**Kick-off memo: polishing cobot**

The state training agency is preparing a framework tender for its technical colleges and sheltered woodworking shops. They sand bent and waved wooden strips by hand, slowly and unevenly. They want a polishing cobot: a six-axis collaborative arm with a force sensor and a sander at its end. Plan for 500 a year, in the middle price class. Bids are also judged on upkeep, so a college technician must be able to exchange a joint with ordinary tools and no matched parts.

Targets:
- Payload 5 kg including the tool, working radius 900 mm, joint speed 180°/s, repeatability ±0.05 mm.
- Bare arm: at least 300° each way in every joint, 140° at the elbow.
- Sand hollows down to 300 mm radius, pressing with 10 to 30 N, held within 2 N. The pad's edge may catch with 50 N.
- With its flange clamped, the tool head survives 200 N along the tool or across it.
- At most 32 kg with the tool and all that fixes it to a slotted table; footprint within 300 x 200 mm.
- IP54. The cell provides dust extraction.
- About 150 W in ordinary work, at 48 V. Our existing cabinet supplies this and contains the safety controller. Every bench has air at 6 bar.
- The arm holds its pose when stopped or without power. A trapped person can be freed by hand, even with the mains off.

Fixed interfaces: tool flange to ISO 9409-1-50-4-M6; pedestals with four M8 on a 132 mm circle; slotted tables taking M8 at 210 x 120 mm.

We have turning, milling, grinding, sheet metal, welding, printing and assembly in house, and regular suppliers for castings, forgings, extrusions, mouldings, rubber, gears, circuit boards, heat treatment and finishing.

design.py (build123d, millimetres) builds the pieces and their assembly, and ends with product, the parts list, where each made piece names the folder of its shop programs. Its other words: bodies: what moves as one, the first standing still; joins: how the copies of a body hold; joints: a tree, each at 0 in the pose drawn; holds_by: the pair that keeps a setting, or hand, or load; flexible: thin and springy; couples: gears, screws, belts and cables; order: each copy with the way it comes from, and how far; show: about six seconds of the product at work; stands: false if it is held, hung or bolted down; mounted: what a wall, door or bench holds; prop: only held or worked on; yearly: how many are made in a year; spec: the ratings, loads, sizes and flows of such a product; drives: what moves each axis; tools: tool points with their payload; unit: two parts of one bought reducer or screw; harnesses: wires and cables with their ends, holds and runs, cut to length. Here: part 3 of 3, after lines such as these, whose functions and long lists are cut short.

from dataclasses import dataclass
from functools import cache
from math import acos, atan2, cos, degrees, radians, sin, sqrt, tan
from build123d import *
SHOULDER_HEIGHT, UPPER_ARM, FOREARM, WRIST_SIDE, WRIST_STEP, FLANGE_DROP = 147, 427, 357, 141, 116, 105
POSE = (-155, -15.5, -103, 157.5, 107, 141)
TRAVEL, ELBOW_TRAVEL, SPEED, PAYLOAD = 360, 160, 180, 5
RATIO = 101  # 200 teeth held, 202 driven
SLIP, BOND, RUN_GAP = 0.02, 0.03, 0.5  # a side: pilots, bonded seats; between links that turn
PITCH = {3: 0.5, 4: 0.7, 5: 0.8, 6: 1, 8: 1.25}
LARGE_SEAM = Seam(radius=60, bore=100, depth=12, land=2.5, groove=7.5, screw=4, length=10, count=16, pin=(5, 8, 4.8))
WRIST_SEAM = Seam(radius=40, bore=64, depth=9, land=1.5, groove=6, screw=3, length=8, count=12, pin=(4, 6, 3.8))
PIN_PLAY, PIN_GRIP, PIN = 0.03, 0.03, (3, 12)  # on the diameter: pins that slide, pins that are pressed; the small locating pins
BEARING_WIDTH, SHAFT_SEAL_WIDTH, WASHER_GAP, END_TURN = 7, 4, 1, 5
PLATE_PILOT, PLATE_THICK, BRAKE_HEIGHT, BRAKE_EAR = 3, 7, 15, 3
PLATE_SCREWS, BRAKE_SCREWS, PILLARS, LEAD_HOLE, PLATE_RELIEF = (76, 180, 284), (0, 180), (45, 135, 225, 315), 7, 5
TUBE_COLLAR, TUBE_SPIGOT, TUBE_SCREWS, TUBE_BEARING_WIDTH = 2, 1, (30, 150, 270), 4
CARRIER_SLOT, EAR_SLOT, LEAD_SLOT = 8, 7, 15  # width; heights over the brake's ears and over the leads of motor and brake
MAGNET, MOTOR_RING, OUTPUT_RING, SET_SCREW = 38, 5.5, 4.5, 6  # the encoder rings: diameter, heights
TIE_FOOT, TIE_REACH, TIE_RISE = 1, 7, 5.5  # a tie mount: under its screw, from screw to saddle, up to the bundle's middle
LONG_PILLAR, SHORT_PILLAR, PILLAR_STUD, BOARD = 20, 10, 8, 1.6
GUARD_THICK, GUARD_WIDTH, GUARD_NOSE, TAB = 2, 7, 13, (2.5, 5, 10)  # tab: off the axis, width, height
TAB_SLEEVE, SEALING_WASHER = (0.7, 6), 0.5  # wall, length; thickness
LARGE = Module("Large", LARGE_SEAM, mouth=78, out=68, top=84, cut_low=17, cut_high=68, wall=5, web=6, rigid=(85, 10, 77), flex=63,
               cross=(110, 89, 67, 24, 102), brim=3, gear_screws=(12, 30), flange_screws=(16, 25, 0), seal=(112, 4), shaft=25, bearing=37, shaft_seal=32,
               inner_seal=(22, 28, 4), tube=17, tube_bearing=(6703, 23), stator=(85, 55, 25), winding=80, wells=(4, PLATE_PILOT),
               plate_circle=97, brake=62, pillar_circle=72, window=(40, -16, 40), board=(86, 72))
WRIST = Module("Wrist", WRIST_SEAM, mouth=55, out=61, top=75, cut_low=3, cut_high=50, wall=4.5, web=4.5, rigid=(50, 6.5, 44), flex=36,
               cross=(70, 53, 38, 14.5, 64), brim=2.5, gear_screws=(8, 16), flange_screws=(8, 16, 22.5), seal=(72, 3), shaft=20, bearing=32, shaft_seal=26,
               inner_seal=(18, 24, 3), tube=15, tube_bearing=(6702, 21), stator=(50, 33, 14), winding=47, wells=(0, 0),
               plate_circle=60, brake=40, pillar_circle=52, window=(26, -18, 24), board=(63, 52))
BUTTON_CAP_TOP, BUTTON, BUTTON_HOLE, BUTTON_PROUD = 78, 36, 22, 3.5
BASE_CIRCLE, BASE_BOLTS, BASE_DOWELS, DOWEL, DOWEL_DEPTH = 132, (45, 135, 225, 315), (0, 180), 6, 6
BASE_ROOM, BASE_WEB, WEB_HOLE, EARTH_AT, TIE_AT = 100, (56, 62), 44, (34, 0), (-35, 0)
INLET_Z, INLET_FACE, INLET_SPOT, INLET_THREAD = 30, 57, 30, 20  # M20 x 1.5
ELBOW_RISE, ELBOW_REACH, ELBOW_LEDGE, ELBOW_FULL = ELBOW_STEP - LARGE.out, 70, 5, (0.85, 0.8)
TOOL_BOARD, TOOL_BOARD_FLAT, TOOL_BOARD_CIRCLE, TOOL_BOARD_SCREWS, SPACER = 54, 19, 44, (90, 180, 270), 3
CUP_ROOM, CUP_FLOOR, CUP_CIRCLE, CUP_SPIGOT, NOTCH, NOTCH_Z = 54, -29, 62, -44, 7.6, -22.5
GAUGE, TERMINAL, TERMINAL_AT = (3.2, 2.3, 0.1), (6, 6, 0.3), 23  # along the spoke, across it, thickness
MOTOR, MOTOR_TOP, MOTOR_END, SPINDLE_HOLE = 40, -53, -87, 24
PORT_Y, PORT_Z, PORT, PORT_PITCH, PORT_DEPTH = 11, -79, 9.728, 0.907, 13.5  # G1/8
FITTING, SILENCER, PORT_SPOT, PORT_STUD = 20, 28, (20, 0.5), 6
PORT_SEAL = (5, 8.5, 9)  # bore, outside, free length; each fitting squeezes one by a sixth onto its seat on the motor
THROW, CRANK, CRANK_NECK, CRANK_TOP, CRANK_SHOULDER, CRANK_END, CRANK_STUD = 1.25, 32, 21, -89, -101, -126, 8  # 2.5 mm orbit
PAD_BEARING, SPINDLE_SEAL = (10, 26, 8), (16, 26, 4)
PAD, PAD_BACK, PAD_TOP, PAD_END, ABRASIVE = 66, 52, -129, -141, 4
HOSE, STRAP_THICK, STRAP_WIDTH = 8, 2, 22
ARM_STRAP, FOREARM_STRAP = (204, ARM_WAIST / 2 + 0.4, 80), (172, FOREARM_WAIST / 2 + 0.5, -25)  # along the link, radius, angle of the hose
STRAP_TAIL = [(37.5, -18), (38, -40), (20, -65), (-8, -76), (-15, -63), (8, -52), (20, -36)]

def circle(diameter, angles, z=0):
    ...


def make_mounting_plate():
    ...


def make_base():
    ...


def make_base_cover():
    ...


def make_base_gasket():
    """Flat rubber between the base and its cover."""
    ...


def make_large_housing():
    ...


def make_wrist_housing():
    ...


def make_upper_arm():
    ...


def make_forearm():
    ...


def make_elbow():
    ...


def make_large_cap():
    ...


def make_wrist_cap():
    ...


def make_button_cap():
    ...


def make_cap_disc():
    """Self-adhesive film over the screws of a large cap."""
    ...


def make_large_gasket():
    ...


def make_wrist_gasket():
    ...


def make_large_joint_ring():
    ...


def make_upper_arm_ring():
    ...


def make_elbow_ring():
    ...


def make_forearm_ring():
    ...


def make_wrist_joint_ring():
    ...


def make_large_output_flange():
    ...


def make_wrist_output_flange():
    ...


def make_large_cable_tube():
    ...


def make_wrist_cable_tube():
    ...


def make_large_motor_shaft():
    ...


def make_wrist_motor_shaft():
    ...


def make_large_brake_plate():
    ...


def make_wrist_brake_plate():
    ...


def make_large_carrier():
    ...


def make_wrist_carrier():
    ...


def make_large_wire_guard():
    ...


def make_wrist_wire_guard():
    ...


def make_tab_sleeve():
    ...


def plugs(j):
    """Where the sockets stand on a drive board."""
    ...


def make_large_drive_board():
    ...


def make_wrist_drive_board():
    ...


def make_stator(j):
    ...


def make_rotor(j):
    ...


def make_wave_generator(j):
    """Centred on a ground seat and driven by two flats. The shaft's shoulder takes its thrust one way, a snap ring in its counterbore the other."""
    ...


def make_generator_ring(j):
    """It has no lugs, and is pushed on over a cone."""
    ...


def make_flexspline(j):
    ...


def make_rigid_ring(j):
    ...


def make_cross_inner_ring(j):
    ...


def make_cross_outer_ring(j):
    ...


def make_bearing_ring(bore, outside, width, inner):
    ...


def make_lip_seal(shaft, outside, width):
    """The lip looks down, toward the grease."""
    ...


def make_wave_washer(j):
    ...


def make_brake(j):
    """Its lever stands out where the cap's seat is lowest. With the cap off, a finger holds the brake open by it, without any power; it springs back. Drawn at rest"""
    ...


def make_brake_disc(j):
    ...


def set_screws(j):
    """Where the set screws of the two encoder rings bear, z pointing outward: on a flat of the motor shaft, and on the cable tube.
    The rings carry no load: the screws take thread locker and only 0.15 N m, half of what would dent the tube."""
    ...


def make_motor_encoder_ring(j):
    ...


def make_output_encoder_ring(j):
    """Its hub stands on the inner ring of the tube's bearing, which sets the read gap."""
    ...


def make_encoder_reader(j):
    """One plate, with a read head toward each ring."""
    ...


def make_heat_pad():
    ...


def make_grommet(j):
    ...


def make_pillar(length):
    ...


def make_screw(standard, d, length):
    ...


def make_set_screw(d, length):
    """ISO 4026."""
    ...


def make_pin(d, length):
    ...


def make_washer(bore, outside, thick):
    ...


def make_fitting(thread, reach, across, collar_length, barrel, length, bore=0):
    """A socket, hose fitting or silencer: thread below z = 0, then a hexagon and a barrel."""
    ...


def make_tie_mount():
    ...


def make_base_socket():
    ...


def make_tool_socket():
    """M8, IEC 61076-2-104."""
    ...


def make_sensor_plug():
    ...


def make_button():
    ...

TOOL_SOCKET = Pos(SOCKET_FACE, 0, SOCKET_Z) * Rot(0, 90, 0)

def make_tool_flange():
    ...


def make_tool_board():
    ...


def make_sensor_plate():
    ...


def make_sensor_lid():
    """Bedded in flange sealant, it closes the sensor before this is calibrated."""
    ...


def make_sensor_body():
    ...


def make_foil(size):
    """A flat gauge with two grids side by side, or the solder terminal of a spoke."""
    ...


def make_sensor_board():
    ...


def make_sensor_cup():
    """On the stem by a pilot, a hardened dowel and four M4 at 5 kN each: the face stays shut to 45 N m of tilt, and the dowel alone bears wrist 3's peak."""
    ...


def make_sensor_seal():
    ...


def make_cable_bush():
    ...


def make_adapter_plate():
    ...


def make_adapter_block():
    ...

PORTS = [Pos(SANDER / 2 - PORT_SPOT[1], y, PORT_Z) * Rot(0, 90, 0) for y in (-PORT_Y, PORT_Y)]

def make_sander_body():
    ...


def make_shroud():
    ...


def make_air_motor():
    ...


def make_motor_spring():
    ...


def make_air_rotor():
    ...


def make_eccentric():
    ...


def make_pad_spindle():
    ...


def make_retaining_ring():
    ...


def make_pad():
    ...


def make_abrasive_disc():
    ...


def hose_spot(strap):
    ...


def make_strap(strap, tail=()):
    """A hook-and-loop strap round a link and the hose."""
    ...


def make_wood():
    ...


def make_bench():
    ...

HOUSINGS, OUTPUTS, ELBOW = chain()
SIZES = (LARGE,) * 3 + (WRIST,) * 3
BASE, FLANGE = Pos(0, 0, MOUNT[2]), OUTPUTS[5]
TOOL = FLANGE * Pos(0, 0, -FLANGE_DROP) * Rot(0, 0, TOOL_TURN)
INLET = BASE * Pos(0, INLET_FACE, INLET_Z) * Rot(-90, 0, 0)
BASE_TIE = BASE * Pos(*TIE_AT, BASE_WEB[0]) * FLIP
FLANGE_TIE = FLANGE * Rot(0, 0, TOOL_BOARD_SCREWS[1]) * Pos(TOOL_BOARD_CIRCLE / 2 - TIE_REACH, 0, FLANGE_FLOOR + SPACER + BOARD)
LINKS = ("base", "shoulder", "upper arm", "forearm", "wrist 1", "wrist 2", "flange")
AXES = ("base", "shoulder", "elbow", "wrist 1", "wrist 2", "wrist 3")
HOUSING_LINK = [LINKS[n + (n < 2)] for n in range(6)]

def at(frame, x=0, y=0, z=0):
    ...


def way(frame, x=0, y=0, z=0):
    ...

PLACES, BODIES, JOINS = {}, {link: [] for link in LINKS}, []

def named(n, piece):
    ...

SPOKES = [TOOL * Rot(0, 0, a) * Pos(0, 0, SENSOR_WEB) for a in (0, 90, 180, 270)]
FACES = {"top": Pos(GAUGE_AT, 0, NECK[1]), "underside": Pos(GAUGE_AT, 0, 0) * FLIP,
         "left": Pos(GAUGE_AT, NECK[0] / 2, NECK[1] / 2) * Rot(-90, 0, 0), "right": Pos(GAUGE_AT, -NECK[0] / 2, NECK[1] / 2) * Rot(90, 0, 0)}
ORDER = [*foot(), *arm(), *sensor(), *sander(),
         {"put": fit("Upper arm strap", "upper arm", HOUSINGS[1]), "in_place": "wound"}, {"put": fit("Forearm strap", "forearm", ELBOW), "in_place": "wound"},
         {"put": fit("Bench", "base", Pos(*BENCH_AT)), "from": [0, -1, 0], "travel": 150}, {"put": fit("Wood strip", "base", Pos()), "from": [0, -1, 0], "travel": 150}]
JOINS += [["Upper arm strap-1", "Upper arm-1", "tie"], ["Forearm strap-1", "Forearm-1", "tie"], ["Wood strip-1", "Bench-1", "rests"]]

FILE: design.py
# ================================================================ wiring; inside the arm
# +48V: from the cabinet's supply (20 A at its peak, slow 10 A fuse) through its two contactors and the base socket, then from board to board ("Bus").
#     The cabinet's braking resistor lies on the arm's side of the contactors, and holds the rail under 54 V.
# +48V_WRIST: the same behind a 7 A fuse on the elbow's drive board (J6). Joints 4 to 6 and the tool draw 4.8 A at their ratings.
# +48V_SAFE: from the supply through a 1 A fuse and the two contacts of the stop relay, 0.1 A. It alone feeds the gate drivers.
# +48V_BRAKE: through a 2 A fuse and two more contacts of that relay, 0.9 A, for the six brakes. The cabinet's hold-to-run release bridges these contacts alone:
#     with the motors' rail and the gate drivers dead, the controllers then run on this line and free the chosen joint. With no power at all, a lever under each cap opens its brake.
# +12V, from +48V_SAFE, for the gate drivers, and +3V3, from +48V or +48V_BRAKE, for controller and encoders: stepped down on each drive board, 0.6 A. +24V: on the tool board, 0.5 A.
# +12V_BRAKE, for the driver of the brake's switch: from +48V_BRAKE by a resistor and a zener diode on each drive board, 4 mA.
# Each motor: the three half bridges of its drive board (J3). Each brake: a low-side switch there (J4). Both encoders: J5. The teach button: J6 of joint 6.
# The force sensor: its gauges on the sensor board's converter (J2 to J5), from there by RS485 through the tool socket to the tool board.
# The stop button and the safety controller are the cabinet's. They cut +48V_SAFE and +48V_BRAKE, which no motor can feed back: the bridges block and the brakes close,
#     whatever the drives' controllers do. They also open the contactors and shut the air valve.
# The bus wires are thin and fine-stranded, two or three to a pole, and lie loose in a braid. CANH and CANL run beside it as a twisted pair, on plugs of their own.
# Both are tied with each joint in the middle of its range: a whole turn twists them by 2390 degrees a metre in a large joint and 2740 in the wrist, four fifths of what they bear.
BUS = {j: (*["+48V"] * strands, "+48V_SAFE", *["GND"] * strands, "+48V_BRAKE") for j, strands in ((LARGE, 3), (WRIST, 2))}
WRIST_OUTLET = tuple("+48V_WRIST" if net == "+48V" else net for net in BUS[WRIST])
TOOL_BUS, CAN = ("+48V", "+48V", "GND", "GND"), ("CANH", "CANL")
BUS_AMPS, BRAKE_AMPS = (10, 9, 8, 4.8, 3.3, 1.8, 0.3), (0.9, 0.75, 0.6, 0.4, 0.27, 0.14, 0)
BUS_WIRE, PAIR_SIDE = (22, 22, 22, 24, 24, 24, 24), 3.2  # AWG of the power wires; from their bundle to the pair beside it
# From the first plug to its tie, from tie to tie, and on to the second plug
BUS_LENGTHS = ((68, 254, 50), (60, 209, 50), (60, 405, 60), (50, 534, 60), (40, 175, 60), (40, 175, 60), (40, 190, 46))
CAN_LENGTHS = ((68, 250, 50), (58, 211, 50), (58, 405, 58), (50, 534, 56), (40, 170, 56), (40, 170, 56), (40, 202, 44))
LEAD_LENGTHS = {LARGE: (59, 60, 50), WRIST: (80, 60, 45)}  # motor, brake, encoders
MOTOR_WIRE = {LARGE: (16, 10.5), WRIST: (22, 2.8)}  # AWG, amps at the motor's rated torque; the large ones peak at 15 A
BRAKES = {LARGE: (2.4, 8), WRIST: (0.45, 6)}  # N m, W
ENCODER = ("+3V3", "GND", "SCK", "MISO", "MOSI", "CS", "ENC_A", "ENC_B")
SERIAL = ("+24V", "RS485_A", "GND", "RS485_B")
COLOURS = {"+48V": "red", "+48V_SAFE": "orange", "+48V_BRAKE": "violet", "+2V5": "red", "+24V": "red", "+3V3": "red", "GND": "black", "CANH": "yellow", "CANL": "green", "U": "brown", "V": "grey", "W": "blue", "RS485_A": "yellow", "RS485_B": "green"}
PLUG_ARCH, PAIR_ARCH = 23, 16
# From each face of a spoke to its terminal: where the leads arrive, their way out there, their length and their way
GAUGE_LEADS = (((1.5, -2), (0, -1, -0.2), 21, [(18.5, -1.5, 9), (21.5, -5, 8), (24.5, -5.5, 2)]), ((-1.5, 0), (-1, 0, -0.5), 9, []),
               ((-1.5, 2), (0, 1, -0.2), 12, [(19.5, 5.5, 2)]), ((-1.5, -2), (0, -1, -0.2), 12, [(19.5, -5.5, 2)]))
TERMINAL_PADS = ((0, 1.5), (2, 1.5), (2, -1.5), (-2, 1.5), (-2, -1.5), (0, -1.5))
WRIST_LOOP = [[113, -311, 503], [82, -381, 489], [54, -452, 476], [44, -528, 464], [62, -600, 443], [90, -656, 398], [110, -681, 328], [109, -664, 253]]


def wires(nets, size, amps, first="unit", second="board"):
    return [[net, f"{first}.{k}", f"{second}.{k}", f"AWG{size} {COLOURS.get(net, 'white')} PTFE", amps] for k, net in enumerate(nets, 1)]


def lead(copy, frame, point, out, row, **more):
    return {"on": copy, "by": "lead", "at": at(frame, *point), "out": way(frame, *out), "row": way(frame, *row), **more}

def tied(copy, seat, side=0):
    return {"tie": copy, "at": at(seat, side, 0, TIE_RISE), "along": way(seat, y=1)}


def socket(n, plug):
    """A bus or CAN plug of joint n + 1, and its nets."""
    ref, nets = {"tube": ("J1", BUS[SIZES[n]]), "neck": ("J2", BUS[SIZES[n]]), "wrist": ("J6", WRIST_OUTLET), "CAN tube": ("J7", CAN), "CAN neck": ("J8", CAN)}[plug]
    return {"board": named(n, "drive board"), "ref": ref, "keyed": "label"}, nets


def tube_way(n, pair, power="tube"):
    """A plug and its nets; its tie on the wire guard and the way there; the way on through the cable tube."""
    j, h, plug, side = SIZES[n], HOUSINGS[n], "CAN tube" if pair else power, PAIR_SIDE * pair
    (x, y), turn = plugs(j)[plug], (h.inverse() * OUTPUTS[n]).orientation.Z
    tie = {"tie": f"Tab sleeve-{n + 1}", "at": at(h, 0, side, j.guard_z + TAB[2] - TAB_SLEEVE[1] / 2), "along": way(h, z=1), "after": f"@{AXES[n]} guard"}
    return (*socket(n, plug), tie, [at(h, x / 2, y / 2 + side, j.board_z + BOARD + PLUG_ARCH)],
            [at(h * Rot(0, 0, turn * k / 3), 0, side, j.tube_top + (j.foot - TUBE_COLLAR - j.tube_top) * k / 3) for k in range(4)])


def neck_way(n, pair):
    """The same for a plug whose wires are tied to the carrier and leave through the neck."""
    j, h, plug, side = SIZES[n], HOUSINGS[n], "CAN neck" if pair else "neck", PAIR_SIDE * pair
    (x, y), top, edge = plugs(j)[plug], j.board_z + BOARD, j.board[1] / 2 + TIE_RISE
    return (*socket(n, plug), tied(f"Tie mount-{n + 2}", h * j.tie_seat, side),
            [at(h, (x + edge) / 2, (y + side) / 2, top + (PAIR_ARCH if side else PLUG_ARCH)), at(h, edge, side, top + 8)], [at(h, j.channel + 4, side, 13), at(h, j.channel + 8, side, 3)])


def inlet(y, pitch=2.4):
    return {"on": "Base socket-1", "by": "solder", "at": at(INLET, 0, y, -10), "out": way(INLET, z=-1), "row": way(INLET, 1), "pitch": pitch}


def inlet_way(pair):
    side = PAIR_SIDE * pair
    return (*((inlet(-5), CAN) if pair else (inlet(0, 2.1), BUS[LARGE])), tied("Tie mount-1", BASE_TIE, side), [at(BASE, side - 12, 26 - side, INLET_Z + 6 + side)],
            [at(BASE, x, y + side, z) for x, y, z in ((-26, -24, 40), (-4, -14, 34), (0, 0, BASE_WEB[0]))])


def flange_way(pair):
    side = PAIR_SIDE * pair
    return ({"board": "Tool board-1", "ref": "J3" if pair else "J1"}, CAN if pair else TOOL_BUS, tied("Tie mount-8", FLANGE_TIE, side),
            [at(FLANGE, *p) for p in ([(-19, 10, -81), (-15, 20, -79), (-12, 15, -84)] if pair else [(-8, -7, -83), (-5, 2, -82), (-10, 8, -82)])],
            [at(FLANGE, *p) for p in ([(-13, -15, -78), (1, -18, -77), (12, -6, -77), (4, 3, -77)] if pair else [(-11, -13, -78), (1, -15, -77), (9, -6, -77), (3, 0, -77)])])


def strand(name, after, start, finish, between, lengths, sizes, covers):
    """A harness from board to board. It twists only between its two ties. sizes: AWG and amps of each net."""
    (first, given, near, lead_out, way_out), (second, nets, far, lead_in, way_in) = start, finish
    sources = [k for k, net in enumerate(given) if len(given) == len(nets) or net in nets]
    cores = [[net if given[pin] == net else f"{given[pin]}>{net}", f"from.{pin + 1}", f"to.{k + 1}", f"AWG{sizes[net][0]} {COLOURS[net]} PTFE flex",
              round(sizes[net][1] / nets.count(net), 2)] for k, (pin, net) in enumerate(zip(sources, nets))]
    runs = (["from", lengths[0], *lead_out, "near"], ["near", lengths[1], *way_out, *between, *reversed(way_in), "far"], ["far", lengths[2], *reversed(lead_in), "to"])
    return {"name": name, "after": after, "ends": {"from": first, "to": second}, "holds": {"near": near, "far": far}, "wires": cores,
            "runs": [{"via": run, "cover": cover} if cover else run for run, cover in zip(runs, covers)]}


def bus(pair):
    """The seven sections that feed the joints and the tool board: those of the CAN pair, or those of the power wires."""
    upper_arm = [at(HOUSINGS[1], x, PAIR_SIDE * pair) for x in (LARGE.mouth, UPPER_ARM / 2, UPPER_ARM - LARGE.mouth)]
    forearm = [at(ELBOW, x, PAIR_SIDE * pair, z) for x, z in ((12, 12), (ELBOW_REACH, 0), (FOREARM - WRIST.mouth, 0))]
    ways = [(inlet_way(pair), tube_way(0, pair), ()), (neck_way(0, pair), tube_way(1, pair), ()), (neck_way(1, pair), neck_way(2, pair), upper_arm),
            (tube_way(2, pair, "wrist"), neck_way(3, pair), forearm), (tube_way(3, pair), neck_way(4, pair), ()), (tube_way(4, pair), neck_way(5, pair), ()),
            (tube_way(5, pair), flange_way(pair), ())]
    for n, route in enumerate(ways):
        after = f"@joint {min(n + 1, 6)}"
        if pair:
            yield strand(f"CAN {n + 1}", after, *route, CAN_LENGTHS[n], dict.fromkeys(CAN, (26, 0.05)), ["twisted"] * 3)
        else:
            sizes = {"+48V": (BUS_WIRE[n], BUS_AMPS[n]), "GND": (BUS_WIRE[n], BUS_AMPS[n] + BRAKE_AMPS[n]), "+48V_SAFE": (26, 0.1), "+48V_BRAKE": (26, BRAKE_AMPS[n])}
            yield strand(f"Bus {n + 1}", after, *route, BUS_LENGTHS[n], sizes, (None, "braid", None))


def joint_leads(n):
    j, h, place = SIZES[n], HOUSINGS[n], plugs(SIZES[n])
    top, edge, reader = j.board_z + BOARD, j.board[1] / 2 + 4.5, MAGNET / 2 + 3
    units = (("motor", "J3", lead(named(n, "stator"), h, (0, j.lead_y, j.winding_top), (0, 0, 1), (1, 0, 0), pitch=1.8), wires("UVW", *MOTOR_WIRE[j]),
              [(0, j.lead_y, j.brake_z + 3), (0, -edge, j.brake_z + LEAD_SLOT), *([(0, 3 - j.room, top - 7)] if j is LARGE else [(0, -edge, top), (0, (place["motor"][1] - edge) / 2, top + 20)])]),
             ("brake", "J4", lead(named(n, "brake"), h, (0, j.brake / 2, j.brake_z + 10), (0, 1, 0), (1, 0, 0)), wires(("+48V_BRAKE", "BRAKE"), 26, round(BRAKES[j][1] / 48, 2)),
              [(0, edge - 1, j.brake_z + LEAD_SLOT), (-3, edge, top), (-5, edge - 4, top + 14)]),
             ("encoders", "J5", lead(named(n, "encoder reader"), h, (-reader, 0, j.reader_z + BOARD / 2), (-1, 0, 0), (0, 1, 0), pitch=1), wires(ENCODER, 30, 0.05),
              [(-edge, 0, top), (4 - edge, 0, top + 14)]))
    return [{"name": f"Joint {n + 1} {name}", "after": named(n, "drive board"), "ends": {"unit": end, "board": {"board": named(n, "drive board"), "ref": ref, "fitted_in_place": name == "motor"}},
             "runs": [["unit", length, *(at(h, *p) for p in points), "board"]], "wires": cores} for (name, ref, end, cores, points), length in zip(units, LEAD_LENGTHS[j])]


def gauge_nets(k):
    return ("+2V5", *(f"BRIDGE_{2 * k + bridge}{side}" for bridge in (0, 1) for side in "PN"), "GND")


def gauge_leads(k):
    """The leads of a spoke's four gauges, which close two bridges on the six pads of its terminal, and the wires from there to the board."""
    spoke, (plus, *signals, minus), lift = SPOKES[k], gauge_nets(k), 0.3
    terminal = spoke * Pos(TERMINAL_AT, 0, -TERMINAL[2] - lift)
    pads = dict(zip(gauge_nets(k), TERMINAL_PADS))

    def soldered(nets, place, out):
        return {"on": f"Gauge terminal-{k + 1}", "by": "solder", "at": at(terminal, *place), "out": way(terminal, *out),
                "pins": {str(n): at(terminal, *pads[net]) for n, net in enumerate(nets, 1)}}

    for n, ((name, face), (place, out, length, points)) in enumerate(zip(FACES.items(), GAUGE_LEADS)):
        nets = (plus, signals[n], signals[n - 1 if n % 2 else n + 1], minus)
        gauge = lead(f"Strain gauge-{4 * k + n + 1}", spoke * face, (GAUGE[0] / 2 - 1, 0, GAUGE[2] + lift), (1, 0, 0.8), (0, 1, 0), pitch=0.55)
        yield {"name": f"Spoke {k + 1} {name} gauge", "after": "Gauge terminal-4", "wires": wires(nets, 40, 0.002, second="terminal"),
               "ends": {"unit": gauge, "terminal": soldered(nets, place, out)}, "runs": [["unit", length, *(at(spoke, *p) for p in points), "terminal"]]}
    yield {"name": f"Spoke {k + 1}", "after": "Sensor board-1", "wires": wires(gauge_nets(k), 32, 0.01), "runs": [["unit", 16, "board"]],
           "ends": {"unit": soldered(gauge_nets(k), (0, 0), (-0.6, 0.5, -1)), "board": {"board": "Sensor board-1", "ref": f"J{k + 2}"}}}


HARNESSES = [
    *bus(pair=False),
    *bus(pair=True),
    {"name": "Earth", "after": "Base socket-1", "wires": [["PE", "inlet.1", "stud.1", "AWG18 green-yellow", 0]], "runs": [["inlet", 65, "stud"]],
     "ends": {"inlet": inlet(5), "stud": {"on": "Base-1", "by": "ring M4", "at": at(BASE, *EARTH_AT, BASE_WEB[0]), "out": [-1, 0, 0], "row": [0, 0, -1]}}},
    *(harness for n in range(6) for harness in joint_leads(n)),
    {"name": "Teach button", "after": "Wrist gasket-3", "wires": wires(("+3V3", "BUTTON", "LAMP", "GND"), 30, 0.02),
     "ends": {"unit": lead("Teach button-1", HOUSINGS[5], (-7, 0, BUTTON_CAP_TOP - 5), (0, 0, -1), (0, 1, 0), pitch=1), "board": {"board": "Wrist drive board-3", "ref": "J6"}},
     "runs": [["unit", 85, *(at(HOUSINGS[5], *p) for p in ((-10, -10, 63), (-20, -4, 65), (-13, 12, 62), (0, 21, 62))), "board"]]},
    {"name": "Tool socket", "after": "Tool socket-1", "wires": wires(SERIAL, 30, 0.1),
     "ends": {"unit": lead("Tool socket-1", FLANGE * TOOL_SOCKET, (0, 0, -9), (0, 0, -1), (0, 1, 0), pitch=1.2), "board": {"board": "Tool board-1", "ref": "J2"}},
     "runs": [["unit", 12, "board"]]},
    *(harness for k in range(4) for harness in gauge_leads(k)),
    {"name": "Sensor cable", "after": "Sensor board-1",
     "ends": {"board": {"board": "Sensor board-1", "ref": "J1"},
              "plug": {"on": "Tool socket-1", "drawn": "Sensor plug-1", "by": "M8 4", "at": at(FLANGE * TOOL_SOCKET, z=25), "out": way(FLANGE, 1), "after": "Sensor plug-1"}},
     "holds": {"bush": {"by": "Cable bush-1", "at": at(TOOL, CUP_CIRCLE / 2, 0, NOTCH_Z), "along": way(TOOL, 1), "after": "@sensor cup"}},
     "runs": [["board", 10, "bush", 140, *(at(TOOL, *p) for p in ((54, -6, -23), (63, -30, -24), (60, -56, -14), (48, -70, 6))), "plug"]],
     "cables": [{"kind": "4x0.08 screened grey cable", "d": 3.2, "from": "board", "to": "plug", "cores": [[net, str(k), str(k), COLOURS[net], 0.1] for k, net in enumerate(SERIAL, 1)]}]},
    # The hose is cut for the taught path: its short arc by the wrist stays some 30 mm over the wood and 50 from the pad, and its 0.25 N of weight are tared with the tool's.
    # Below the shoulder it trails loose to the cabinet's valve; it ends there
    {"name": "Air hose", "after": "Screw M5x16-4",
     "ends": {"supply": {"by": "open", "body": "upper arm", "at": at(HOUSINGS[1], -165, 72, 45), "out": way(HOUSINGS[1], 1, 0.15)},
              "sander": {"on": "Air fitting-1", "by": "fitting", "at": at(TOOL * PORTS[0], z=FITTING), "out": way(TOOL, 1)}},
     "holds": {"arm": {"by": "Upper arm strap-1", "at": at(HOUSINGS[1], ARM_STRAP[0], *hose_spot(ARM_STRAP)), "along": way(HOUSINGS[1], 1), "after": "Upper arm strap-1"},
               "forearm": {"by": "Forearm strap-1", "at": at(ELBOW, FOREARM_STRAP[0], *hose_spot(FOREARM_STRAP)), "along": way(ELBOW, 1), "after": "Forearm strap-1"}},
     "runs": [["supply", 388, *(at(HOUSINGS[1], *p) for p in ((-45, 80, 45), (31, 70, 44), (103, 42, 40))),
               "arm", 655, *(at(HOUSINGS[1], *p) for p in ((290, 35, 45), (355, 70, 36), (421, 92, 3), (477, 68, -55))), *(at(ELBOW, *p) for p in ((-46, 60, 28), (26, 76, -7), (101, 60, -18))),
               "forearm", 700, *WRIST_LOOP, "sander"]],
     "cables": [{"kind": "black PU hose", "d": HOSE, "from": "supply", "to": "sander"}]},
]


# ================================================================ the work
# Taught points of the six axes: the pad stays square to the wood, up to the crest, back along a second lane through the trough;
# then it lifts off and comes home.
TAUGHT = [
    (-4.4, 0.9, 2.4, 5.9, 4.7, 3.3), (-8.1, 2.1, 3.4, 7.4, 7.2, 6.9), (-12.3, 2.9, 4.7, 6.6, 4.4, 11.8), (-17.1, 3, 6.4, 5.7, -1, 17.5),
    (-22.8, 2.2, 8.9, 5.3, -8.3, 23.6), (-23, -2.5, 15.1, 6.9, -8.3, 23.7), (-17.6, -1.7, 12.6, 7, -1, 18), (-13.1, -1.8, 10.8, 7.8, 4.5, 12.7),
    (-9.1, -2.5, 9.6, 8.4, 7.4, 8), (-5.7, -3.7, 8.6, 7, 4.9, 4.6), (-1, -5.7, 8, 3.6, -1, 0.6), (3.3, -8, 8.6, 0.7, -5.9, -3.2),
    (5.7, -9.6, 9.2, -2.8, -11.1, -5.1), (5.9, -10.5, 8.4, -10.7, -21.4, -5), (5.5, -11.6, 7.2, -20.3, -33.4, -5.7),
    (6, 0, 8, -12, -26, -22), (2, 11, 10, 10, -10, -30), (0, 6, 4, 9, 0, -10),
    (0, 0, 0, 0, 0, 0),
]
SHOW = [{"move": {**dict(zip(AXES, angles)), "sander": 300 * k}, "seconds": 0.35, "steady": True} for k, angles in enumerate(TAUGHT, 1)]


def copies(piece, shape):
    return [place * shape for place in PLACES[piece]]


if __name__ == "__main__":
    assembly = Compound(children=[
        *copies("Base", make_base()),  # Base
        *copies("Base socket", make_base_socket()),  # Base socket
        *copies("Earth washer", make_washer(4.3, 9, 0.8)),  # Earth washer
        *copies("Tie mount", make_tie_mount()),  # Tie mount
        *copies("Large housing", make_large_housing()),  # Large housing
        *copies("Large shaft seal", make_lip_seal(LARGE.shaft, LARGE.shaft_seal, SHAFT_SEAL_WIDTH)),  # Large shaft seal
        *copies("Bearing 6805 inner ring", make_bearing_ring(LARGE.shaft, LARGE.bearing, BEARING_WIDTH, inner=True)),  # Bearing 6805 inner ring
        *copies("Bearing 6805 outer ring", make_bearing_ring(LARGE.shaft, LARGE.bearing, BEARING_WIDTH, inner=False)),  # Bearing 6805 outer ring
        *copies("Large stator", make_stator(LARGE)),  # Large stator
        *copies("Large motor shaft", make_large_motor_shaft()),  # Large motor shaft
        *copies("Large rotor", make_rotor(LARGE)),  # Large rotor
        *copies("Large wave washer", make_wave_washer(LARGE)),  # Large wave washer
        *copies("Large brake plate", make_large_brake_plate()),  # Large brake plate
        *copies("Lead bush", make_washer(LEAD_HOLE - 1, LEAD_HOLE - 2 * BOND, PLATE_THICK)),  # Lead bush
        *copies("Large brake", make_brake(LARGE)),  # Large brake
        *copies("Large brake disc", make_brake_disc(LARGE)),  # Large brake disc
        *copies("Long pillar", make_pillar(LONG_PILLAR)),  # Long pillar
        *copies("Large flexspline", make_flexspline(LARGE)),  # Large flexspline
        *copies("Large cross roller outer ring", make_cross_outer_ring(LARGE)),  # Large cross roller outer ring
        *copies("Large cross roller inner ring", make_cross_inner_ring(LARGE)),  # Large cross roller inner ring
        *copies("Large wave generator", make_wave_generator(LARGE)),  # Large wave generator
        *copies("Large generator ring", make_generator_ring(LARGE)),  # Large generator ring
        *copies("Large rigid ring", make_rigid_ring(LARGE)),  # Large rigid ring
        *copies("Large output seal", make_lip_seal(LARGE.seam.bore, *LARGE.seal)),  # Large output seal
        *copies("Large output flange", make_large_output_flange()),  # Large output flange
        *copies("Large inner seal", make_lip_seal(*LARGE.inner_seal)),  # Large inner seal
        *copies("Large carrier", make_large_carrier()),  # Large carrier
        *copies("Bearing 6703 inner ring", make_bearing_ring(LARGE.tube, LARGE.tube_bearing[1], TUBE_BEARING_WIDTH, inner=True)),  # Bearing 6703 inner ring
        *copies("Bearing 6703 outer ring", make_bearing_ring(LARGE.tube, LARGE.tube_bearing[1], TUBE_BEARING_WIDTH, inner=False)),  # Bearing 6703 outer ring
        *copies("Large cable tube", make_large_cable_tube()),  # Large cable tube
        *copies("Large motor encoder ring", make_motor_encoder_ring(LARGE)),  # Large motor encoder ring
        *copies("Large encoder reader", make_encoder_reader(LARGE)),  # Large encoder reader
        *copies("Large output encoder ring", make_output_encoder_ring(LARGE)),  # Large output encoder ring
        *copies("Large grommet", make_grommet(LARGE)),  # Large grommet
        *copies("Locating pin", make_pin(*PIN)),  # Locating pin
        *copies("Heat pad", make_heat_pad()),  # Heat pad
        *copies("Short pillar", make_pillar(SHORT_PILLAR)),  # Short pillar
        *copies("Large drive board", make_large_drive_board()),  # Large drive board
        *copies("Large wire guard", make_large_wire_guard()),  # Large wire guard
        *copies("Tab sleeve", make_tab_sleeve()),  # Tab sleeve
        *copies("Pillar washer", make_washer(3.2, 6, GUARD_THICK)),  # Pillar washer
        *copies("Seam pin 5", make_pin(*LARGE_SEAM.pin[:2])),  # Seam pin 5
        *copies("Base cover", make_base_cover()),  # Base cover
        *copies("Base gasket", make_base_gasket()),  # Base gasket
        *copies("Dowel", make_pin(DOWEL, 2 * DOWEL_DEPTH - 2)),  # Dowel
        *copies("Mounting plate", make_mounting_plate()),  # Mounting plate
        *copies("Tool flange", make_tool_flange()),  # Tool flange
        *copies("Board spacer", make_washer(3.2, 6, SPACER)),  # Board spacer
        *copies("Tool board", make_tool_board()),  # Tool board
        *copies("Tool socket", make_tool_socket()),  # Tool socket
        *copies("Upper arm", make_upper_arm()),  # Upper arm
        *copies("Elbow", make_elbow()),  # Elbow
        *copies("Forearm", make_forearm()),  # Forearm
        *copies("Seam pin 4", make_pin(*WRIST_SEAM.pin[:2])),  # Seam pin 4
        *copies("Wrist housing", make_wrist_housing()),  # Wrist housing
        *copies("Wrist shaft seal", make_lip_seal(WRIST.shaft, WRIST.shaft_seal, SHAFT_SEAL_WIDTH)),  # Wrist shaft seal
        *copies("Bearing 6804 inner ring", make_bearing_ring(WRIST.shaft, WRIST.bearing, BEARING_WIDTH, inner=True)),  # Bearing 6804 inner ring
        *copies("Bearing 6804 outer ring", make_bearing_ring(WRIST.shaft, WRIST.bearing, BEARING_WIDTH, inner=False)),  # Bearing 6804 outer ring
        *copies("Wrist stator", make_stator(WRIST)),  # Wrist stator
        *copies("Wrist motor shaft", make_wrist_motor_shaft()),  # Wrist motor shaft
        *copies("Wrist rotor", make_rotor(WRIST)),  # Wrist rotor
        *copies("Wrist wave washer", make_wave_washer(WRIST)),  # Wrist wave washer
        *copies("Wrist brake plate", make_wrist_brake_plate()),  # Wrist brake plate
        *copies("Wrist brake", make_brake(WRIST)),  # Wrist brake
        *copies("Wrist brake disc", make_brake_disc(WRIST)),  # Wrist brake disc
        *copies("Wrist flexspline", make_flexspline(WRIST)),  # Wrist flexspline
        *copies("Wrist cross roller outer ring", make_cross_outer_ring(WRIST)),  # Wrist cross roller outer ring
        *copies("Wrist cross roller inner ring", make_cross_inner_ring(WRIST)),  # Wrist cross roller inner ring
        *copies("Wrist wave generator", make_wave_generator(WRIST)),  # Wrist wave generator
        *copies("Wrist generator ring", make_generator_ring(WRIST)),  # Wrist generator ring
        *copies("Wrist rigid ring", make_rigid_ring(WRIST)),  # Wrist rigid ring
        *copies("Wrist output seal", make_lip_seal(WRIST.seam.bore, *WRIST.seal)),  # Wrist output seal
        *copies("Wrist output flange", make_wrist_output_flange()),  # Wrist output flange
        *copies("Wrist inner seal", make_lip_seal(*WRIST.inner_seal)),  # Wrist inner seal
        *copies("Wrist carrier", make_wrist_carrier()),  # Wrist carrier
        *copies("Bearing 6702 inner ring", make_bearing_ring(WRIST.tube, WRIST.tube_bearing[1], TUBE_BEARING_WIDTH, inner=True)),  # Bearing 6702 inner ring
        *copies("Bearing 6702 outer ring", make_bearing_ring(WRIST.tube, WRIST.tube_bearing[1], TUBE_BEARING_WIDTH, inner=False)),  # Bearing 6702 outer ring
        *copies("Wrist cable tube", make_wrist_cable_tube()),  # Wrist cable tube
        *copies("Wrist motor encoder ring", make_motor_encoder_ring(WRIST)),  # Wrist motor encoder ring
        *copies("Wrist encoder reader", make_encoder_reader(WRIST)),  # Wrist encoder reader
        *copies("Wrist output encoder ring", make_output_encoder_ring(WRIST)),  # Wrist output encoder ring
        *copies("Wrist grommet", make_grommet(WRIST)),  # Wrist grommet
        *copies("Wrist drive board", make_wrist_drive_board()),  # Wrist drive board
        *copies("Wrist wire guard", make_wrist_wire_guard()),  # Wrist wire guard
        *copies("Large cap", make_large_cap()),  # Large cap
        *copies("Large gasket", make_large_gasket()),  # Large gasket
        *copies("Sealing washer", make_washer(3, 6, SEALING_WASHER)),  # Sealing washer
        *copies("Cap disc", make_cap_disc()),  # Cap disc
        *copies("Wrist cap", make_wrist_cap()),  # Wrist cap
        *copies("Wrist gasket", make_wrist_gasket()),  # Wrist gasket
        *copies("Button cap", make_button_cap()),  # Button cap
        *copies("Teach button", make_button()),  # Teach button
        *copies("Large joint ring", make_large_joint_ring()),  # Large joint ring
        *copies("Upper arm ring", make_upper_arm_ring()),  # Upper arm ring
        *copies("Elbow ring", make_elbow_ring()),  # Elbow ring
        *copies("Forearm ring", make_forearm_ring()),  # Forearm ring
        *copies("Wrist joint ring", make_wrist_joint_ring()),  # Wrist joint ring
        *copies("Sensor body", make_sensor_body()),  # Sensor body
        *copies("Strain gauge", make_foil(GAUGE)),  # Strain gauge
        *copies("Gauge terminal", make_foil(TERMINAL)),  # Gauge terminal
        *copies("Stem pin", make_pin(*PIN)),  # Stem pin
        *copies("Sensor board", make_sensor_board()),  # Sensor board
        *copies("Sensor lid", make_sensor_lid()),  # Sensor lid
        *copies("Sensor plate", make_sensor_plate()),  # Sensor plate
        *copies("Sensor cup", make_sensor_cup()),  # Sensor cup
        *copies("Cable bush", make_cable_bush()),  # Cable bush
        *copies("Sensor seal", make_sensor_seal()),  # Sensor seal
        *copies("Adapter plate", make_adapter_plate()),  # Adapter plate
        *copies("Sensor plug", make_sensor_plug()),  # Sensor plug
        *copies("Pad spindle", make_pad_spindle()),  # Pad spindle
        *copies("Spindle seal", make_lip_seal(*SPINDLE_SEAL)),  # Spindle seal
        *copies("Retaining ring", make_retaining_ring()),  # Retaining ring
        *copies("Bearing 6000 inner ring", make_bearing_ring(*PAD_BEARING, inner=True)),  # Bearing 6000 inner ring
        *copies("Bearing 6000 outer ring", make_bearing_ring(*PAD_BEARING, inner=False)),  # Bearing 6000 outer ring
        *copies("Spindle washer", make_washer(6.4, 12, 1.6)),  # Spindle washer
        *copies("Eccentric", make_eccentric()),  # Eccentric
        *copies("Sander body", make_sander_body()),  # Sander body
        *copies("Motor pin", make_pin(*PIN)),  # Motor pin
        *copies("Air motor", make_air_motor()),  # Air motor
        *copies("Air rotor", make_air_rotor()),  # Air rotor
        *copies("Motor spring", make_motor_spring()),  # Motor spring
        *copies("Port seal", make_washer(*PORT_SEAL)),  # Port seal
        *copies("Adapter block", make_adapter_block()),  # Adapter block
        *copies("Shroud", make_shroud()),  # Shroud
        *copies("Air fitting", make_fitting(PORT, PORT_STUD, 13, 10, 13, FITTING, 5)),  # Air fitting
        *copies("Silencer", make_fitting(PORT, PORT_STUD, 17, 3, 16, SILENCER, 5)),  # Silencer
        *copies("Pad", make_pad()),  # Pad
        *copies("Abrasive disc", make_abrasive_disc()),  # Abrasive disc
        *copies("Upper arm strap", make_strap(ARM_STRAP)),  # Upper arm strap
        *copies("Forearm strap", make_strap(FOREARM_STRAP, STRAP_TAIL)),  # Forearm strap
        *copies("Bench", make_bench()),  # Bench
        *copies("Wood strip", make_wood()),  # Wood strip
        *copies("Button screw M3x6", make_screw("ISO7380", 3, 6)),  # Button screw M3x6
        *copies("Button screw M6x8", make_screw("ISO7380", 6, 8)),  # Button screw M6x8
        *copies("Countersunk screw M4x12", make_screw("ISO10642", 4, 12)),  # Countersunk screw M4x12
        *copies("Countersunk screw M6x16", make_screw("ISO10642", 6, 16)),  # Countersunk screw M6x16
        *copies("Screw M3x10", make_screw("ISO4762", 3, 10)),  # Screw M3x10
        *copies("Screw M3x12", make_screw("ISO4762", 3, 12)),  # Screw M3x12
        *copies("Screw M3x16", make_screw("ISO4762", 3, 16)),  # Screw M3x16
        *copies("Screw M3x25", make_screw("ISO4762", 3, 25)),  # Screw M3x25
        *copies("Screw M3x8", make_screw("ISO4762", 3, 8)),  # Screw M3x8
        *copies("Screw M4x10", make_screw("ISO4762", 4, 10)),  # Screw M4x10
        *copies("Screw M4x16", make_screw("ISO4762", 4, 16)),  # Screw M4x16
        *copies("Screw M4x20", make_screw("ISO4762", 4, 20)),  # Screw M4x20
        *copies("Screw M4x25", make_screw("ISO4762", 4, 25)),  # Screw M4x25
        *copies("Screw M4x30", make_screw("ISO4762", 4, 30)),  # Screw M4x30
        *copies("Screw M4x6", make_screw("ISO4762", 4, 6)),  # Screw M4x6
        *copies("Screw M5x16", make_screw("ISO4762", 5, 16)),  # Screw M5x16
        *copies("Screw M8x25", make_screw("ISO4762", 8, 25)),  # Screw M8x25
        *copies("Set screw M3x6", make_set_screw(3, SET_SCREW)),  # Set screw M3x6
    ])

GREY, WHITE, BLUE, CAP_WHITE, CAP_GREY = "#a9afbd paint", "#f3f1f4 paint", "#2456ad plastic", "#f4f2f5 plastic", "#a9adba plastic"
CAST, ALLOY, STRONG = "aluminium A356", "aluminium 6061-T6", "aluminium 7075-T6"


def made(names, material, finish):
    return {name: {"folder": name.lower().replace(" ", "_"), "material": material, "finish": finish} for name in names}


def bought(name, material, finish, grams, *threads):
    return {"bought": name, "material": material, "finish": finish, "grams": grams, **({"threads": list(threads)} if threads else {})}


def thread(male, d, pitch, z0, z1, x=0, y=0):
    return {"male": male, "d": d, "pitch": pitch, "from": [x, y, z0], "to": [x, y, z1]}


def module_pieces(j, paint, size, torque, grams):
    motor = f"frameless servo motor {j.stator[0]}x{j.stator[2]}, 48 V, {torque} N m, 3100 rpm"
    gear = f"strain wave reducer, hollow hat type, size {size}, 200 and 202 teeth"
    cross = f"crossed roller bearing {j.cross[2]}x{j.cross[0]}x{j.cross[3]}"
    brake = f"spring-applied disc brake {j.brake}x{BRAKE_HEIGHT}, 48 V {BRAKES[j][1]} W, {BRAKES[j][0]} N m, with hand release"
    tapped = {"cross roller inner ring": [thread(False, j.screw, PITCH[j.screw], z, z + 3 * j.screw, x, y) for x, y, z in circle(j.rigid[2], j.flange_angles, j.inner_z)]}
    for kind, seat in zip(("motor", "output"), set_screws(j)):
        tapped[f"{kind} encoder ring"] = [{"male": False, "d": 3, "pitch": PITCH[3], "from": [-MAGNET / 2, *at(seat)[1:]], "to": at(seat)}]
    units = {
        "stator": (motor, "steel", "copper"), "rotor": (motor, "steel", "blackened steel"), "wave generator": (gear, "steel", "steel"),
        "flexspline": (gear, "steel", "steel"), "rigid ring": (gear, "ductile iron", "steel"), "cross roller outer ring": (cross, "steel", "steel"),
        "cross roller inner ring": (cross, "steel", "steel"), "brake": (brake, "steel", "zinc steel"), "brake disc": (brake, "steel", "blackened steel"),
        "motor encoder ring": (f"incremental magnetic encoder ring {MAGNET} mm on a set screw hub", "steel", "blackened steel"),
        "output encoder ring": (f"absolute magnetic encoder ring {MAGNET} mm on a set screw hub, 19 bit", "steel", "blackened steel"),
        "encoder reader": (f"two-head encoder reader for {MAGNET} mm rings, 3.3 V, SPI", "FR4", "green plastic"),
        "output seal": (f"rotary shaft lip seal {j.seam.bore}x{j.seal[0]}x{j.seal[1]}", "rubber NBR", "black rubber"),
        "shaft seal": (f"rotary shaft lip seal {j.shaft}x{j.shaft_seal}x{SHAFT_SEAL_WIDTH}", "rubber NBR", "black rubber"),
        "inner seal": ("rotary shaft lip seal {}x{}x{}".format(*j.inner_seal), "rubber NBR", "black rubber"),
        "wave washer": (f"bearing preload wave washer {j.bearing} mm", "spring steel", "steel"),
        "grommet": (f"tube-end grommet {j.tube - 2} mm", "rubber NBR", "black rubber"),
    }
    return {
        **made([f"{j.name} housing"], CAST, paint), **made([f"{j.name} output flange"], STRONG, "aluminium"), **made([f"{j.name} motor shaft"], "alloy steel 42CrMo4", "steel"),
        **made([f"{j.name} cable tube", f"{j.name} brake plate", f"{j.name} carrier"], ALLOY, "aluminium"), **made([f"{j.name} drive board"], "FR4", "green plastic"),
        **made([f"{j.name} gasket"], "foam", "#dcdde2 plastic"), **made([f"{j.name} wire guard"], "aluminium 5052-H32", "aluminium"),
        f"{j.name} generator ring": {**bought(f"snap ring SW {j.cam_seat} for a {j.cam_seat} mm shaft", "spring steel", "blackened steel", 1), "flexible": True},
        **{f"{j.name} {piece}": bought(*unit, g, *tapped.get(piece, ())) for (piece, unit), g in zip(units.items(), grams)},
    }


STANDARDS = {"Screw": "ISO4762", "Button screw": "ISO7380", "Countersunk screw": "ISO10642", "Set screw": "ISO4026"}
AIR_MOTOR = "vane air motor cartridge 40x34, 6 bar, 150 W, 12000 rpm, hex socket in the rotor's rear end"
ANGLES = (0, POSE[1], POSE[2], POSE[3] - 180, POSE[4] - 180, 0)  # as the controller counts them
# Rated and peak N m. The brakes hold 242 and 45 N m at the joints, the gears' own friction not counted.
TORQUES = {LARGE: (140, 204), WRIST: (14, 36)}

product = {
    "name": "Polishing cobot with a six-axis force sensor",
    "yearly": 500,
    "pieces": {
        **module_pieces(LARGE, GREY, 25, 1.9, (530, 230, 150, 130, 180, 420, 450, 270, 35, 35, 35, 10, 18, 3, 2, 2, 0.3)),
        **module_pieces(WRIST, WHITE, 14, 0.5, (130, 38, 38, 45, 45, 100, 110, 95, 12, 28, 28, 6, 6, 2, 1, 1, 0.3)),
        **made(["Base", "Upper arm"], CAST, GREY),
        **made(["Elbow", "Forearm"], CAST, WHITE),
        **made(["Mounting plate", "Tool flange", "Adapter plate", "Adapter block"], ALLOY, "aluminium"),
        **made(["Base cover"], "aluminium 5052-H32", "aluminium"),
        **made(["Base gasket"], "rubber NBR", "black rubber"),
        **made(["Large cap"], "ABS", CAP_WHITE),
        **made(["Wrist cap", "Button cap"], "ABS", CAP_GREY),

        **made(["Cap disc"], "PC", "#e9e6ee plastic"),
        **made(["Large joint ring", "Upper arm ring", "Elbow ring", "Forearm ring", "Wrist joint ring"], "silicone", BLUE),
        **made(["Tool board", "Sensor board"], "FR4", "green plastic"),
        **made(["Sensor plate"], STRONG, "black anodised"),
        **made(["Sensor body"], "stainless steel 420", "stainless steel"),
        **made(["Sensor lid"], "stainless steel 304", "stainless steel"),
        **made(["Sensor seal"], "foam", "dark grey plastic"),
        **made(["Sensor cup"], STRONG, "aluminium"),
        **made(["Sander body"], ALLOY, "#1b1b1e paint"),
        **made(["Shroud"], "acetal (POM)", "black plastic"),
        **made(["Eccentric"], "free-cutting steel 11SMnPb30", "blackened steel"),
        **made(["Pad spindle"], "alloy steel 42CrMo4", "blackened steel"),
        **{piece: {"bought": f"{STANDARDS[kind]} M{size}"} for piece in PLACES for kind, _, size in [piece.partition(" M")] if kind in STANDARDS},
        **{f"Bearing {number} {ring} ring": bought(f"sealed ball bearing {number}-2RS, {size}", "steel", "steel", grams / 2)
           for number, size, grams in ((6805, "25x37x7", 22), (6804, "20x32x7", 18), (6000, "10x26x8", 19), (6703, "17x23x4", 4), (6702, "15x21x4", 3.5))
           for ring in ("inner", "outer")},
        **{f"Seam pin {d}": {"bought": f"ISO2338 {d}x{length}"} for d, length, _ in (LARGE_SEAM.pin, WRIST_SEAM.pin)},
        "Sealing washer": bought("sealing washer 3x6x0.5", "PA6", "white plastic", 0.01),
        "Tab sleeve": bought("adhesive-lined heat-shrink sleeve 6 mm", "rubber", "black rubber", 0.1),
        **{f"{kind} pillar": bought(f"hexagon pillar M3x{n}, male and female", "steel", "zinc steel", n / 5, thread(True, 3, 0.5, 0, -PILLAR_STUD), thread(False, 3, 0.5, n, n - PILLAR_STUD))
           for kind, n in (("Long", LONG_PILLAR), ("Short", SHORT_PILLAR))},
        "Screw M5x16": {"bought": "ISO4762 M5x16", "finish": "stainless steel"},
        "Dowel": {"bought": "ISO2338 6x10"},
        "Earth washer": {"bought": "ISO7089 M4"},
        "Board spacer": bought("spacer 3.2x6x3", "PA6", "white plastic", 0.1),
        "Pillar washer": bought(f"spacer 3.2x6x{GUARD_THICK}", "PA6", "white plastic", 0.05),
        "Tie mount": bought("screw-on cable tie mount 13x7 for M3", "PA6", "white plastic", 0.3),
        "Motor pin": {"bought": "ISO2338 3x12"},
        "Locating pin": {"bought": "ISO2338 3x12"},
        "Heat pad": bought("self-adhesive thermal gap pad 38x7x1.5, 5 W/m K", "silicone", "grey rubber", 1),
        "Retaining ring": {**bought("retaining ring for a 26 mm bore, DIN 472 26x1.2", "spring steel", "blackened steel", 1.6), "flexible": True},
        "Lead bush": bought("insulating cable bush 6x7x7", "PA6", "white plastic", 0.1),
        "Spindle washer": {"bought": "ISO7089 M6"},
        "Base socket": bought("M23 panel socket, 12 poles, 8 A, M20x1.5", "brass", "nickel", 45, thread(True, INLET_THREAD, 1.5, 0, -10)),
        "Tool socket": bought("M8 panel socket, 4 poles, 3 A, with leads", "brass", "brass", 5, thread(True, 8, 1, 0, -9)),
        "Sensor plug": bought("M8 snap-in plug, 4 poles", "TPU", "#e0a060 plastic", 4),
        "Teach button": bought("self-adhesive push button with status light and its resistor, 3.3 V", "PC", "black plastic", 8),
        "Strain gauge": bought("foil strain gauge, two parallel 1.5 mm grids of 1000 ohm, matched to steel, with leads", "PET", "#c8862a plastic", 0.002),
        "Gauge terminal": bought("bondable solder terminal 6x6, six pads", "FR4", "green plastic", 0.03),
        "Stem pin": bought("hardened dowel pin 3x12 m6, DIN 6325", "steel", "steel", 0.7),
        "Cable bush": bought("slide-in cable grommet, slit, 7.6x7.6 for 3.2 mm", "rubber NBR", "grey rubber", 0.3),
        "Air motor": bought(AIR_MOTOR, "steel", "steel", 150),
        "Air rotor": bought(AIR_MOTOR, "steel", "steel", 90, thread(True, 8, 1, CRANK_TOP, CRANK_TOP - CRANK_STUD)),
        "Air fitting": bought("push-in air fitting G1/8 for 8 mm hose", "brass", "nickel", 16, thread(True, PORT, PORT_PITCH, 0, -PORT_STUD)),
        "Silencer": bought("exhaust silencer G1/8", "PA6", "black plastic", 6, thread(True, PORT, PORT_PITCH, 0, -PORT_STUD)),
        "Spindle seal": bought("rotary shaft lip seal {}x{}x{}, without spring".format(*SPINDLE_SEAL), "rubber FKM", "black rubber", 3),
        "Motor spring": bought("disc spring washer 35.5x18.3x0.9, DIN 2093 C", "spring steel", "blackened steel", 5),
        "Port seal": bought("port sealing sleeve {}x{}x{}".format(*PORT_SEAL), "rubber NBR", "black rubber", 0.4),
        "Pad": bought("sanding pad 66 mm with M6 stud", "foam", "#f4500f plastic", 30, thread(True, 6, 1, PAD_TOP, PAD_TOP + 7)),
        "Abrasive disc": bought("self-adhesive foam-backed abrasive disc P240", "foam", "#cdbfb4 plastic", 3),
        "Upper arm strap": bought("hook-and-loop strap 22x300", "fabric", "black fabric", 8),
        "Forearm strap": bought("hook-and-loop strap 22x400", "fabric", "black fabric", 10),
        "Wood strip": {**bought("bent beech strip", "beech", "beech", 900), "prop": True},
        "Bench": {**bought("work bench", "plywood", "#a5a3a0 paint", 1500), "prop": True},
    },
    "bodies": BODIES,
    "joins": JOINS,
    # The ranges are the bare arm's. The controller also keeps it off its own links, the table and the work, and with the hose strapped on holds each wrist axis within 35 degrees of this pose.
    "joints": [
        *({"name": axis, "type": "hinge", "on": LINKS[n], "moves": LINKS[n + 1], "at": at(HOUSINGS[n], z=SIZES[n].outer_z), "axis": way(HOUSINGS[n], z=1),
           "range": [side * (ELBOW_TRAVEL if axis == "elbow" else TRAVEL) - ANGLES[n] for side in (-1, 1)]} for n, axis in enumerate(AXES)),
        *({"name": f"{axis} rotor", "type": "hinge", "on": HOUSING_LINK[n], "moves": f"{axis} rotor", "at": at(HOUSINGS[n]), "axis": way(HOUSINGS[n], z=1)} for n, axis in enumerate(AXES)),
        {"name": "sander", "type": "hinge", "on": "flange", "moves": "sander", "at": at(TOOL, z=MOTOR_END), "axis": way(TOOL, z=1)},
        {"name": "pad", "type": "hinge", "on": "sander", "moves": "pad", "at": at(TOOL, THROW, 0, CRANK_END), "axis": way(TOOL, z=1), "holds_by": "load"},
    ],
    "couples": [{"follows": f"{axis} rotor", "drive": axis, "ratio": -RATIO if n < 2 else RATIO, "unit": True,
                 "between": [named(n, "wave generator"), named(n, "flexspline" if n < 2 else "rigid ring")]} for n, axis in enumerate(AXES)],
    "drives": [
        *({"joint": axis, "by": [named(n, "stator"), named(n, "rotor")], "rated": TORQUES[SIZES[n]][0], "peak": TORQUES[SIZES[n]][1], "speed": SPEED, "brake": True}
          for n, axis in enumerate(AXES)),
        {"joint": "sander", "by": ["Air motor-1", "Air rotor-1"], "rated": 0.24, "peak": 0.45, "speed": 72000},
    ],
    "tools": [{"on": "Tool flange-1", "at": at(TOOL), "payload_kg": PAYLOAD}],
    "harnesses": HARNESSES,
    "order": ORDER,
    "show": SHOW,
    "stands": False,
    "mounted": ["Mounting plate-1", "Bench-1"],
    "spec": {"grams": 28300, "volts": 48, "watts": 150, "ip": 54, "mates": [["Tool flange-1", "PCD 50"], ["Base-1", "PCD 132"]],
             "flows": [{"of": "air", "bar": 6, "in": at(TOOL * PORTS[0], z=FITTING - 2), "out": at(TOOL * PORTS[1], z=SILENCER - 2), "bore": 4}],
             "loads": [{"on": "Sander body-1", "newtons": 200, "way": way(TOOL, z=1)}, {"on": "Shroud-1", "newtons": 200, "way": way(TOOL, 1)}]},
}
